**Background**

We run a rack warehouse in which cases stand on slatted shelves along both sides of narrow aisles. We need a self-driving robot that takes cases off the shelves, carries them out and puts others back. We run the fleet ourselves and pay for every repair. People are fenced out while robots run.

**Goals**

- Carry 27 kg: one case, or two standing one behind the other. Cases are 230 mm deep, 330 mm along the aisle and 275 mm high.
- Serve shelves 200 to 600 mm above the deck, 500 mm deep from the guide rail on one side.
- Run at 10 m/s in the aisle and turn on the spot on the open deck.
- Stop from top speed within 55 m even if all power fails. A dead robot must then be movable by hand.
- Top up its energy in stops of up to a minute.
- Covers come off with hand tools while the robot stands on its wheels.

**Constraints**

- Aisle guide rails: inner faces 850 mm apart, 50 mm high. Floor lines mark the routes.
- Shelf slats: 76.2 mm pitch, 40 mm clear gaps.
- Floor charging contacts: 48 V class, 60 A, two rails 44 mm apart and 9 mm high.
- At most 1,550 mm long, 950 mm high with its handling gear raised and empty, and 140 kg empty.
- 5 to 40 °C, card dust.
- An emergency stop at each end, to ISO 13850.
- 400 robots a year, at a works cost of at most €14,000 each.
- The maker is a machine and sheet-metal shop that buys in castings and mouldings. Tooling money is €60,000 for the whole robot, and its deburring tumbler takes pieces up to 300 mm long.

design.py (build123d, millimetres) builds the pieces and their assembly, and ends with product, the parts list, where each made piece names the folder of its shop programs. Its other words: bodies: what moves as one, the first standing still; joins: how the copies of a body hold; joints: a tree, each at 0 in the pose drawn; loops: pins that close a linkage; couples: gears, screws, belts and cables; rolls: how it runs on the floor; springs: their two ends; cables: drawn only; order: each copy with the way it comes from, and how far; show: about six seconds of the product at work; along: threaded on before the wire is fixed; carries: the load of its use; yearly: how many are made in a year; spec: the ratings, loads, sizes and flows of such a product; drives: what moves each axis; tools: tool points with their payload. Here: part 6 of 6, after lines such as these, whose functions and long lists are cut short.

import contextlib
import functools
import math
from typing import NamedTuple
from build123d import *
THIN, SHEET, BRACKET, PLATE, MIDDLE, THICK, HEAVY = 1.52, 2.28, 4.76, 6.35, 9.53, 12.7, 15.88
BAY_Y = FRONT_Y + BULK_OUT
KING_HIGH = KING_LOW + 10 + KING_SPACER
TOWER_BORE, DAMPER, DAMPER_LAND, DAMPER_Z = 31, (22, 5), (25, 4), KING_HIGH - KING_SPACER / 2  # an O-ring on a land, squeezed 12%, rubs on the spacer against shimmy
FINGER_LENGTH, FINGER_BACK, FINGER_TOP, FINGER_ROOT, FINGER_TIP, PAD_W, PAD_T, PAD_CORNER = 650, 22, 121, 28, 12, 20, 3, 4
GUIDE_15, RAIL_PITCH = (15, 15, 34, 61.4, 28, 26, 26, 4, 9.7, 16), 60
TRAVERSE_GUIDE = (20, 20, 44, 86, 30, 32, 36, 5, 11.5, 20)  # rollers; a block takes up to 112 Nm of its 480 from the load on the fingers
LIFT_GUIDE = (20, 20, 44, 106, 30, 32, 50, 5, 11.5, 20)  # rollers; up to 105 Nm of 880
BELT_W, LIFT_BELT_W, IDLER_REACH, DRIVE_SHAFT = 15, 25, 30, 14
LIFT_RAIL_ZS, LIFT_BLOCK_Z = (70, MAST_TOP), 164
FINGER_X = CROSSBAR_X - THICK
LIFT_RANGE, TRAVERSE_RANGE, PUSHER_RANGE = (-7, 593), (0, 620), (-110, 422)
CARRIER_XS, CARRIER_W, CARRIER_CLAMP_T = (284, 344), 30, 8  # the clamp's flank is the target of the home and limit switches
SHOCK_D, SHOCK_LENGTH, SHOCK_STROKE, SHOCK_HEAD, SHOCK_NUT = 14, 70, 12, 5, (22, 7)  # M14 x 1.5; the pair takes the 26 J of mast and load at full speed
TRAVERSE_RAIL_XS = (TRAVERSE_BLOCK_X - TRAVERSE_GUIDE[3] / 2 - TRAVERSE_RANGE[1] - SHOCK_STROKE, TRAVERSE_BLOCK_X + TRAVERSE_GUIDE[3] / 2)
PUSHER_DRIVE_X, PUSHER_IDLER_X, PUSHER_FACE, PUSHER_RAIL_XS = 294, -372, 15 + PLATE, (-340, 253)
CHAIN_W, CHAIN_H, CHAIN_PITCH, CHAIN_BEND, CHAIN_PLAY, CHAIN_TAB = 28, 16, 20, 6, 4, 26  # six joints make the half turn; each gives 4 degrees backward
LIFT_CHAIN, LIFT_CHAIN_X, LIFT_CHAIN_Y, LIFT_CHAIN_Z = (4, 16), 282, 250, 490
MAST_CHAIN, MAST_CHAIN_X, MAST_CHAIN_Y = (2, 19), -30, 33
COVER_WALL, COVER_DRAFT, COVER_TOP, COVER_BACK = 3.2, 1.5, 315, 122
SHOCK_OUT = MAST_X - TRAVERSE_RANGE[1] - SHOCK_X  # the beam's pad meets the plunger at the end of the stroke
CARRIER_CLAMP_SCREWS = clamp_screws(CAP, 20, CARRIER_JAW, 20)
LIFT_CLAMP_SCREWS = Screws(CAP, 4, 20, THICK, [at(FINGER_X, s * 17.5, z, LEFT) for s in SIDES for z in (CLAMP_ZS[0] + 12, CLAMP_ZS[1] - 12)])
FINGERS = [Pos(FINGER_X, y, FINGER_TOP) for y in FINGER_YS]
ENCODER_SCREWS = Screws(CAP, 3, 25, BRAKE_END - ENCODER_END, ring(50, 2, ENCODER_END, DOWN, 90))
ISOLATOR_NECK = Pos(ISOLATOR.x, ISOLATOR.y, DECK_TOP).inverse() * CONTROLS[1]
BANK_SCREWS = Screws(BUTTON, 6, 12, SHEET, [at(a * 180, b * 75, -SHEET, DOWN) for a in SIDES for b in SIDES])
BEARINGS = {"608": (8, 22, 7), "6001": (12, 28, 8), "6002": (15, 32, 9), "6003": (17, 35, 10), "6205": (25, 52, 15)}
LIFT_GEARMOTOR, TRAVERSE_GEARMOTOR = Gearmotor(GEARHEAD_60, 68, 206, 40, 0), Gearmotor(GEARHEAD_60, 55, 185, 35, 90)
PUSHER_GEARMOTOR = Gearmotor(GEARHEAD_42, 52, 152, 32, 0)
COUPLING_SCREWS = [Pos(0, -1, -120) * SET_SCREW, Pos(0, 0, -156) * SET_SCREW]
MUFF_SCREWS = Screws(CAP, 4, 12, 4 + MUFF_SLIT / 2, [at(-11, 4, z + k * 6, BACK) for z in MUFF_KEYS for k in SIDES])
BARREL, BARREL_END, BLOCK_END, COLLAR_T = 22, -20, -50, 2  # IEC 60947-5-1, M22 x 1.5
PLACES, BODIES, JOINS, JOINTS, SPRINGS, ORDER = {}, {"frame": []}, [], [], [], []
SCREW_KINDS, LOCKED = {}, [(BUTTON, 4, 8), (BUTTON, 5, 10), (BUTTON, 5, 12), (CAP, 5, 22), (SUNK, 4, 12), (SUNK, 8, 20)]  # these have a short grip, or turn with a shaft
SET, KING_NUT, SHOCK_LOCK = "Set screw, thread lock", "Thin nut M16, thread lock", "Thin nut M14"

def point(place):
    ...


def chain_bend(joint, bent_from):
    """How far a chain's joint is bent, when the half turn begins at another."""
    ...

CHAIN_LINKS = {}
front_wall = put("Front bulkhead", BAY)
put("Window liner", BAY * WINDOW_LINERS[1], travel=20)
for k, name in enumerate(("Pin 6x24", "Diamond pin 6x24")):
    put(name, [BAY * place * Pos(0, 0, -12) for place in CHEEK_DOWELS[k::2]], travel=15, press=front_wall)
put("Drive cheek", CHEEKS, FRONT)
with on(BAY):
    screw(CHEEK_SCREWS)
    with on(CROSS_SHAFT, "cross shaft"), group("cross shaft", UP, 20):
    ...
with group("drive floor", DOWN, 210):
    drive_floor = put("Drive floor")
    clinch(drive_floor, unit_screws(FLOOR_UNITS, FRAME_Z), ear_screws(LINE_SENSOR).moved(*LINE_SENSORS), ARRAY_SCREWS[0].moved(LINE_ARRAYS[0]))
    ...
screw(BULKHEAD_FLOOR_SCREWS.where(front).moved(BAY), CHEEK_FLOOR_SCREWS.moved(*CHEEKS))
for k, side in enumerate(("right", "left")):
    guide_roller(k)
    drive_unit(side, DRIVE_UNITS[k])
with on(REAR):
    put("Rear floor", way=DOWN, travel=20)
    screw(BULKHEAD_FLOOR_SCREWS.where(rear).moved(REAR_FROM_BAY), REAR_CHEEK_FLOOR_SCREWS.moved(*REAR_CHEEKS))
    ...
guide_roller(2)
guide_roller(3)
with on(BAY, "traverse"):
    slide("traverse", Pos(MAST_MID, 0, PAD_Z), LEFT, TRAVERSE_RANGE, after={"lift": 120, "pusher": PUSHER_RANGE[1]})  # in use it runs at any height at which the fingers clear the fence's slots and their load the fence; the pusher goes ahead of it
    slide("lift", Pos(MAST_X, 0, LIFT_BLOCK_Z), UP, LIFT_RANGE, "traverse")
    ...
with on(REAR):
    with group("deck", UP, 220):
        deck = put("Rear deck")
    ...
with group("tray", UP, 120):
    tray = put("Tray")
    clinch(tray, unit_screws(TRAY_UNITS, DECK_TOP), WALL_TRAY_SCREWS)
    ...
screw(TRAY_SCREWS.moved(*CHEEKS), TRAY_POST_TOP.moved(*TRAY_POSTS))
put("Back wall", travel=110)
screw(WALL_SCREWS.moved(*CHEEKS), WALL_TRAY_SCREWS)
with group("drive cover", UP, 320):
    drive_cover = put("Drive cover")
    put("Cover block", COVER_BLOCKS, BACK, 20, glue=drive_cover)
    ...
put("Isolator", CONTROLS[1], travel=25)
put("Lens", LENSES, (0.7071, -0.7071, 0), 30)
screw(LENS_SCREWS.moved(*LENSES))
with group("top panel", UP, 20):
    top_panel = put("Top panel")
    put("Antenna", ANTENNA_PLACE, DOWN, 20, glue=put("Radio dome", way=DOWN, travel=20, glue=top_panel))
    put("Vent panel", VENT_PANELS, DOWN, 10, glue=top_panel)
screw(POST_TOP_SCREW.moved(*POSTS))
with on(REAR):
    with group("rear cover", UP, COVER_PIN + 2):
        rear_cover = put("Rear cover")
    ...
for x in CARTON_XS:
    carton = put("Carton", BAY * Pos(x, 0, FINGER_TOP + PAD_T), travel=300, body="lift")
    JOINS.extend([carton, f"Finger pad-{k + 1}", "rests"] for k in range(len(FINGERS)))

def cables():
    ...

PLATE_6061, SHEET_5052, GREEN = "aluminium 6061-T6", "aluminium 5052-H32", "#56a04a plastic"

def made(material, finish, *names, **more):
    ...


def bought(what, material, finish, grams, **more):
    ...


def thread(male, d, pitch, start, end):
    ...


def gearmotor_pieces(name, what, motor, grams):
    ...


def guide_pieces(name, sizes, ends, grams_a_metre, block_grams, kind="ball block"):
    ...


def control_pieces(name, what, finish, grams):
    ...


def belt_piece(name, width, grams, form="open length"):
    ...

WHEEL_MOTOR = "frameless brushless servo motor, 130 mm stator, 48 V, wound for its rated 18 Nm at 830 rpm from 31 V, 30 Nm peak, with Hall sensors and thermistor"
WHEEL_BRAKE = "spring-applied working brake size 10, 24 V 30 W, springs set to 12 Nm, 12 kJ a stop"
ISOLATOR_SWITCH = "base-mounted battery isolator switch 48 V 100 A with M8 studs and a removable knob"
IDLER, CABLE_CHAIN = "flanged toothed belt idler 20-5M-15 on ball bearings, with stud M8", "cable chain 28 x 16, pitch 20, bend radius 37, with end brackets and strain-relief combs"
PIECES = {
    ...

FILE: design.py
    **made(SHEET_5052, "black paint", "Back wall", "Chain post", "Chain arm"),
    **made(SHEET_5052, "#34343a paint", "Drive box hood"),
    **made("aluminium A356", "aluminium", "Mast"),
    **made("aluminium 7075-T6", "aluminium", "Finger"),
    **made("alloy steel 42CrMo4", "steel", "Wheel shaft", "Lift shaft"),
    **made("steel C45", "steel", "Front cross shaft", "Rear cross shaft"),
    **made("steel C45", "steel", "Kingpin", threads=thread(True, 16, 1.5, (0, 0, KING_HIGH + 24), (0, 0, KING_HIGH + 11.5))),
    **made("stainless steel 303", "stainless steel", "Seal sleeve", "Bearing spacer", "Kingpin spacer", "Guide pin"),
    **made("spring steel", "steel", "Drag spring"),
    **made("stainless steel 304", "stainless steel", "Bed tube"),
    **made("structural steel S355", "zinc steel", "Fork crown", "Fork leg"),
    **made("acetal (POM)", "black plastic", "Bed bush"),
    **made("TPU", "black rubber", "Drive tyre", "Guide tyre", "Caster tyre"),
    **made("rubber NR", "black rubber", "Finger pad"),
    **made("ABS", GREEN, "Drive cover", "Rear cover", "Cover block", "Cover return"),
    **made("ABS", "#8a7f80 plastic", "Radio dome"),
    **made("ABS", "white plastic", "Number plate", "Name plate", "Rear number plate", "Box strip"),
    **made("ABS", "#202024 plastic", "Window strip", "Sill strip"),
    **made("PC", "clear", "Lens"),
    **made("FR4", "green plastic", "Power board", "Sensor board", "Lamp board"),
    **{name: {"bought": f"{standard} M{d}x{length}"} for name, (standard, d, length) in SCREW_KINDS.items()},
    **{f"Bearing {name} {which} ring": {"bought": f"BEARING {name}"} for name in BEARINGS for which in ("inner", "outer")},  # 608 and 6001 with C3 clearance, for their N7 seats
    **{name: {"bought": name.replace("Pin", "ISO2338")} for name in PLACES if name.startswith("Pin ")},
    **{name: {"bought": name.replace("Clinch nut", "CLINCH").replace("Standoff", "STANDOFF")} for name in PLACES if name.startswith(("Clinch", "Standoff"))},
    **{name: {"bought": name.replace("Key", "parallel key DIN 6885 A"), "material": "steel", "finish": "steel"} for name in PLACES if name.startswith("Key ")},
    **{name: {"bought": name.replace("Shim", "shim ring DIN 988"), "material": "steel", "finish": "steel"} for name in PLACES if name.startswith("Shim ")},
    SET: {"bought": "ISO4026 M4x8"}, "Washer M5": {"bought": "ISO7089 M5"}, "Washer M8": {"bought": "ISO7089 M8"}, "Lock nut M12": {"bought": "ISO7040 M12"}, KING_NUT: {"bought": "ISO4035 M16x1.5"}, "Buffer": {"bought": "FOOT 10x3"},
    "Square-ended key 8x18": {"bought": "parallel key DIN 6885 B 8x18", "material": "steel", "finish": "steel"}, "O-ring": {"bought": "ORING {}x{}".format(*DAMPER)},
    "Low key 6x25": {"bought": "low parallel key DIN 6885-3 A 6x4x25", "material": "steel", "finish": "steel"},
    "Diamond pin 6x24": {"bought": "hardened and ground diamond dowel pin 6 x 24, shank m6, head g6", "material": "steel", "finish": "steel"},
    "Terminal boot": bought("insulating boot for a 20 mm terminal post", "rubber EPDM", "black rubber", 6),
    "Large washer M5": bought("large washer ISO 7093 M5", "steel", "zinc steel", 1.5),
    "Circlip": bought("internal circlip DIN 472 52 x 2", "spring steel", "blackened steel", 8, flexible=True),
    "Lip seal": bought("radial lip seal 32 x 47 x 7", "rubber NBR", "black rubber", 12),
    "Grommet": bought("open grommet for a 38 mm hole", "rubber EPDM", "black rubber", 3), "Small grommet": bought("open grommet for a 16 mm hole", "rubber EPDM", "black rubber", 1),
    "Window liner": bought("grommet strip for a 16 mm wall, 155 long", "rubber EPDM", "black rubber", 8),
    "Harness clamp": bought("hinged cable clamp 22 x 34 with a foam jaw", "PA6", "black plastic", 14), "Cable clamp": bought("hinged cable clamp 22 x 9 with a foam jaw", "PA6", "black plastic", 6),
    "Cable clip": bought("P-clip for a 10 mm bundle", "PA6", "black plastic", 1), "Small cable clip": bought("P-clip for a 3 mm cable", "PA6", "black plastic", 1),
    "Stator": bought(WHEEL_MOTOR, "steel", "copper", 3300), "Rotor": bought(WHEEL_MOTOR, "steel", "steel", 1150),
    "Brake": bought(WHEEL_BRAKE, "steel", "blackened steel", 2450, threads=ENCODER_SCREWS.threads(8)), "Brake disc": bought(WHEEL_BRAKE, "steel", "steel", 200),
    "Encoder": bought("magnetic encoder head 5 V for a 36 mm pole ring, with a 42 mm pilot", "PA6", "black plastic", 40), "Encoder ring": bought("pole ring 36 mm on a cap hub, bore 15", "steel", "steel", 55),
    **gearmotor_pieces("Lift", "servo motor 48 V 400 W with absolute encoder, brake and 10:1 planetary gearhead", LIFT_GEARMOTOR, 2400),
    **gearmotor_pieces("Traverse", "servo motor 48 V 200 W with encoder, 0.55 Nm brake and 5:1 planetary gearhead", TRAVERSE_GEARMOTOR, 2000),
    **gearmotor_pieces("Pusher", "servo motor 48 V 100 W with encoder and 10:1 planetary gearhead", PUSHER_GEARMOTOR, 750),
    **{name: bought(f"toothed pulley 24-5M-15{kind}, bore 14 with its 5 mm keyway in line with a tooth", "aluminium", "aluminium", grams, threads=thread(False, 4, 0.7, (0, 16, 0), (0, DRIVE_SHAFT / 2, 0)))
       for name, kind, grams in (("Pulley", "", 60), ("Motor pulley", " without flanges", 52))},
    "Lift pulley": bought("toothed pulley 24-5M-25, bore 20 with a 6 mm keyway to DIN 6885-1", "steel", "blackened steel", 170),
    "Toothed idler": bought("flanged toothed idler 20-5M-25, bored for two 608 bearings", "aluminium", "aluminium", 35),
    "Idler stud": bought(IDLER, "steel", "steel", 35, threads=thread(False, 8, 1.25, (0, 0, 0), (0, 0, 15))), "Idler wheel": bought(IDLER, "aluminium", "aluminium", 40),
    "Coupling": bought("fail-safe jaw coupling 21 Nm, 42 Nm peak, bores 12 and 14 with 4 and 5 mm keyways", "aluminium", "aluminium", 150,
                       threads=[t for place in COUPLING_SCREWS for t in thread(False, 4, 0.7, point(place * Pos(0, 0, 4)), point(place * Pos(0, 0, -8)))]),
    "Rigid coupling": bought("slit clamp coupling, bore 14 with a 5 mm keyway to DIN 6885-1", "aluminium", "aluminium", 85, threads=MUFF_SCREWS.threads(9)),
    **belt_piece("Traverse belt", BELT_W, 100), **belt_piece("Short belt", BELT_W, 15, "endless, 50 teeth"), **belt_piece("Pusher belt", BELT_W, 90), **belt_piece("Lift belt", LIFT_BELT_W, 170),
    "Traverse belt clamp": bought("belt clamping plate 5M-15, tapped M4", "aluminium", "aluminium", 38, threads=CARRIER_CLAMP_SCREWS.threads(CARRIER_CLAMP_T)),
    "Pusher belt clamp": bought("toothed clamping plate 5M-15", "steel", "zinc steel", 40), "Pusher clamp cover": bought("countersunk cover plate for a 15 mm belt", "aluminium", "aluminium", 14),
    "Lift belt clamp": bought("belt clamping plate 5M-25, tapped M4", "aluminium", "aluminium", 42, threads=LIFT_CLAMP_SCREWS.threads(PLATE)),
    **guide_pieces("Traverse", TRAVERSE_GUIDE, TRAVERSE_RAIL_XS, 2580, 280, "roller block, static moment 480 Nm"),
    **guide_pieces("Pusher", GUIDE_15, PUSHER_RAIL_XS, 1450, 180), **guide_pieces("Lift", LIFT_GUIDE, LIFT_RAIL_ZS, 2580, 380, "long roller block, static moment 880 Nm"),
    **{name: bought(CABLE_CHAIN, "PA6", "#38383c plastic", 3) for name in ("Chain link", "Chain fixed end", "Chain moving end")},
    "Capacitor bank": bought("ultracapacitor battery module 48 V 165 F 53 Wh with cell balancing, over-voltage alarm and thermistor", "aluminium", "#44464a paint", 13500, threads=BANK_SCREWS.threads(11)),
    "Main fuse": bought("fuse holder with 100 A 58 V fuse", "PA6", "black plastic", 90),
    "Fuse block": bought("covered fuse block with a return bar and bolted 58 V fuses of 60, 60 and 30 A", "PA6", "black plastic", 230),
    "Contactor": bought("two-pole DC contactor 48 V 100 A, 24 V coil, with precharge and fused line taps", "PA6", "black plastic", 550),
    "Converter": bought("DC converter 18-60 V to 24 V 150 W", "aluminium", "aluminium", 380),
    "Brake resistor": bought("brake resistor 4.7 ohm 200 W, 1 kW for 10 s, with a thermal switch that opens at 130 C", "aluminium", "aluminium", 180),
    "Charge collector": bought("two-pole charging collector 48 V 60 A with blocking diode, shoes sprung by 8", "brass", "copper", 220),
    "Wheel drive": bought("servo drive 48 V 60 A, 120 A peak, with supply current limit, CAN, encoder input, brake output and safe torque off", "aluminium", "#2c3038 paint", 420),
    "Axis drive": bought("servo drive 48 V 12 A, 30 A peak, with CAN, brake output, safe torque off and sensor inputs", "aluminium", "#2c3038 paint", 220),
    "Controller": bought("vehicle controller 24 V 15 W with CAN and wireless link", "aluminium", "#5a5e66 paint", 520),
    "Antenna": bought("self-adhesive antenna 2.4 and 5 GHz with a coaxial lead", "PC", "black plastic", 10),
    "Safety relay": bought("two-channel safety relay 24 V with instant contacts and contacts delayed by 0.4 and 6.5 s", "PA6", "yellow plastic", 200),
    "Sensor hub": bought("CAN input block 24 V, six digital and analogue ports", "PA6", "black plastic", 160),
    "Line sensor": bought("optical line sensor 24 V", "PA6", "black plastic", 30),
    "Line array": bought("optical line sensor array 24 V, 16 cells over 120 mm, with CAN", "PA6", "black plastic", 60),
    "Slat sensor": bought("photoelectric slat sensor 24 V", "PA6", "black plastic", 25), "Carton sensor": bought("photoelectric carton sensor 24 V", "PA6", "black plastic", 25),
    "Load sensor": bought("laser distance sensor 24 V, 50 to 800 mm", "PA6", "black plastic", 30),
    "Home switch": bought("flush inductive home switch 24 V, factor 1, range 4 mm", "PA6", "black plastic", 10),
    "Limit switch": bought("flush inductive limit switch 24 V, factor 1, range 4 mm, normally closed", "PA6", "black plastic", 10),
    "Shock absorber": bought("self-compensating hydraulic shock absorber M14 x 1.5, 12 stroke, 20 J", "steel", "blackened steel", 60,
                             threads=thread(True, SHOCK_D, 1.5, *[(0, 0, SHOCK_OUT - SHOCK_HEAD - SHOCK_STROKE - z) for z in (0, SHOCK_LENGTH)])),
    SHOCK_LOCK: {"bought": "ISO4035 M14x1.5"},
    "Beacon": bought("LED status lamp 24 V 0.5 W, M12", "PC", "#b8c4bc plastic", 8, threads=thread(True, 12, 1, (0, 0, 0), (0, 0, -9))), "Beacon nut": {"bought": "ISO4035 M12x1"},
    **control_pieces("Stop button", "emergency stop button 22 mm, two channels", "#d8303a plastic", 40),
    "Isolator": bought(ISOLATOR_SWITCH, "PC", "#f0c820 plastic", 70, threads=thread(True, BARREL, 1.5, (0, 0, 0), (0, 0, BARREL_END))),
    "Isolator block": bought(ISOLATOR_SWITCH, "PA6", "black plastic", 380, threads=thread(False, BARREL, 1.5, *[point(ISOLATOR_NECK * Pos(0, 0, z)) for z in (-COVER_WALL - 3, BARREL_END - 1)])),
    **control_pieces("Service port", "capped service socket 22 mm, for data and 24 V brake release", "#5c5060 plastic", 35),
    **control_pieces("Reset button", "reset push button 22 mm", "#30303a plastic", 30),
    "Stop collar": bought("guard collar 60 mm for a stop button", "PC", "#e8b030 plastic", 14),
    "Ring nut": bought("ring nut M22 x 1.5", "PA6", "black plastic", 3, threads=thread(False, BARREL, 1.5, (0, 0, 0), (0, 0, 6))),
    "Carton": bought("shipping carton", "card", "#a87860 paint", 350, prop=True),
}


def belted(follows, drive, between, belt, **more):
    return {"follows": follows, "drive": drive, "between": between, "belt": belt, **more}


def rolled(name, axis, runs, links, speed):
    return [{"move": {axis: 2 * CHAIN_PITCH * k, **{f"{name} {j + 1}": chain_bend(j, runs[0] + k) - chain_bend(j, runs[0]) for j in range(len(CHAIN_LINKS[name]))}},
             "seconds": 2 * CHAIN_PITCH / speed, "steady": True} for k in links]


# Supply rails
#   48 V, 100 A fuse: capacitor bank - main fuse - isolator - contactor - fuse block, both poles on 16 mm2. The collector charges the bank to 46 V from the isolator's bank side,
#     so an isolated robot is dead on a charger too; its diode keeps the bare shoes dead. A laden stop from top speed lifts the bank to 47.2 V.
#     A floor contact's ramped rails stand 9 high, 44 apart. The bank's thermistor and over-voltage alarm go to the sensor hub: above 60 C, or on the alarm, the controller calls off the charge.
#   48 V drives: fuse block, under the top panel - 60 A and two 10 mm2 leads to each wheel drive (41 A at rated torque and top speed, 69 A for the 3 s of a peak; the drive holds its draw to these as the bank empties);
#     30 A and two 6 mm2 leads to the power board, and 2 x 4 mm2 on to the three axis drives (20 A together). The board's chopper takes 10.1 A from 47.6 V down to 47.1 V, which is 4 kJ.
#     Its 15 A fuse guards the leads. The resistor's thermal switch lies in the stop circuit: if the chopper sticks, the robot stops and the contactor takes the supply off.
#   24 V, 6 A: converter, on the contactor's line side - controller and safety relay; the controller's CAN cables take it on to the drives' logic, sensor board, sensor hub and front line array.
#   24 V safe, 3.5 A: safety relay - a yellow cable to each wheel drive and one to the axis drives, which pass it on in their links. It alone feeds their safe-torque-off inputs and brake outputs.
# Each wheel motor has three silicone-insulated 6 mm2 phases and a Hall lead from its wheel drive; its brake and its encoder have a cable each. The lift motor has three 1.5 mm2 phases and a cable for encoder and brake,
# all thin enough for the chain's bend. Traverse (encoder and brake) and pusher (encoder) have one cable each from their axis drive.
# Home and limit switches, load and carton sensors and beacon go to the axis drives; front line sensors, slat sensor and lamps to the sensor board; the rear sensors and line array to the sensor hub.
# The load sensor measures how far off the nearer carton is, on the fingers or on the bed; the two carton sensors look along its flanks, and see that the gaps to its neighbours are free.
# A limit switch that is passed faster than the ramp to that end allows makes the traverse's drive cut its motor and close its brake. The antenna under the dome has a coaxial lead to the controller.
# The line arrays steer the robot along a floor line; the single sensors count the lines that cross it.
# The drive axle bears 53% of the weight, and the tyres grip with 0.5 at the least. The controller therefore speeds up and brakes at 2 m/s2 at most, and shares the torque by each wheel's load, so that the robot runs straight.
# Either stop button opens the safety relay. Its instant contacts tell the controller, which stops the axes at the peak set in their drives (the traverse in 0.34 s) and the wheels on that ramp (31 m and 5.6 s from top speed; 17 Nm a wheel laden, a grip of 0.42).
# Whatever the controller does, its delayed contacts cut the safe rail of the axis drives after 0.4 s, and that of the wheel drives and the contactor's coil after 6.5 s: torque is off and the spring brakes close.
# Without supply all of them open at once. The brakes alone, at 12 Nm, ask a grip of 0.43 of the lighter wheel and stop the laden robot in 46 m (4.8 kJ each), and the traverse's brake stops it in 180 mm.
# To push a dead robot, a 24 V pack on the service port opens both wheel brakes through leads of their own.
# The reset button's two leads join the rear stop button's cable. But for the single leads named here, each cable holds all the cores of its run
# Belts and pulleys run open, which works behind the rack's fence.
product = {
    "name": "Warehouse case-handling robot",
    "yearly": 400,
    "pieces": PIECES,
    "bodies": BODIES,
    "joins": JOINS,
    "joints": JOINTS,
    "loops": LOOPS,
    "springs": SPRINGS,
    "couples": [
        belted("traverse idler 1", "traverse", ["Traverse belt clamp-1", "Idler wheel-1"], "Traverse belt-1"),
        belted("cross shaft", "traverse idler 1", ["Pulley-1", "Idler wheel-1"], "Traverse belt-1"),
        belted("traverse motor", "cross shaft", ["Motor pulley-1", "Pulley-2"], "Short belt-1"),
        *[belted(f"traverse idler {k + 1}", "cross shaft", [f"Idler wheel-{k + 1}", f"Pulley-{1 + 2 * (k // 2)}"], f"Traverse belt-{1 + k // 2}") for k in range(1, 4)],
        belted("pusher motor", "pusher", ["Pusher belt clamp-1", "Pulley-4"], "Pusher belt-1"),
        belted("pusher idler", "pusher motor", ["Idler wheel-5", "Pulley-4"], "Pusher belt-1"),
        belted("top idler", "lift", ["Lift belt clamp-1", "Toothed idler-1"], "Lift belt-1"),
        belted("lift shaft", "top idler", ["Lift pulley-1", "Toothed idler-1"], "Lift belt-1"),
        belted("foot idler", "lift shaft", ["Toothed idler-2", "Lift pulley-1"], "Lift belt-1"),
        belted("tension idler", "lift shaft", ["Lift idler-1", "Lift pulley-1"], "Lift belt-1", crossed=True),
    ],
    "drives": [  # rated: the motor's torque through its gearhead, at the pulley's pitch circle; peak: the limit set in its drive
        *[{"joint": f"{side} wheel", "by": [f"Stator-{k}", f"Rotor-{k}"], "rated": 18, "peak": 30, "speed": 5580, "brake": True} for k, side in ((1, "right"), (2, "left"))],
        {"joint": "traverse", "by": ["Traverse gearmotor-1", "Traverse output shaft-1"], "rated": 155, "peak": 155, "speed": 1000, "brake": True},  # more would tip the robot with a load held out
        {"joint": "lift", "by": ["Lift gearmotor-1", "Lift output shaft-1"], "rated": 600, "peak": 1000, "speed": 500, "brake": True},
        {"joint": "pusher", "by": ["Pusher gearmotor-1", "Pusher output shaft-1"], "rated": 150, "peak": 300, "speed": 400},
    ],
    "tools": [{"on": "Finger pad-3", "at": [FINGER_X - FINGER_BACK - FINGER_LENGTH / 2, BAY_Y, FINGER_TOP + PAD_T], "payload_kg": 27}],
    "carries": [{"on": [f"Finger pad-{k + 1}" for k in range(len(FINGERS))], "newtons": 265}],
    "rolls": {"along": [0, 1, 0], "wheels": [["right wheel", "Drive tyre-1"], ["left wheel", "Drive tyre-2"], ["right caster wheel", "Caster tyre-1"], ["left caster wheel", "Caster tyre-2"]]},
    "cables": cables(),
    "order": ORDER,
    "show": [
        {"move": {"roll": 500}, "seconds": 0.7},
        *rolled("lift chain", "lift", LIFT_CHAIN, range(1, 9), 500),
        {"move": {"pusher": PUSHER_RANGE[1]}, "seconds": 1},
        *rolled("mast chain", "traverse", MAST_CHAIN, range(1, 16), 800),
        *rolled("lift chain", "lift", LIFT_CHAIN, range(9, 11), 400),
        *rolled("mast chain", "traverse", MAST_CHAIN, range(14, -1, -1), 800),
        {"move": {"pusher": 0}, "seconds": 1},
        *rolled("lift chain", "lift", LIFT_CHAIN, range(9, -1, -1), 500),
        {"move": {"roll": 0}, "seconds": 0.7},
    ],
    "spec": {"grams": 110000, "volts": 48},
}
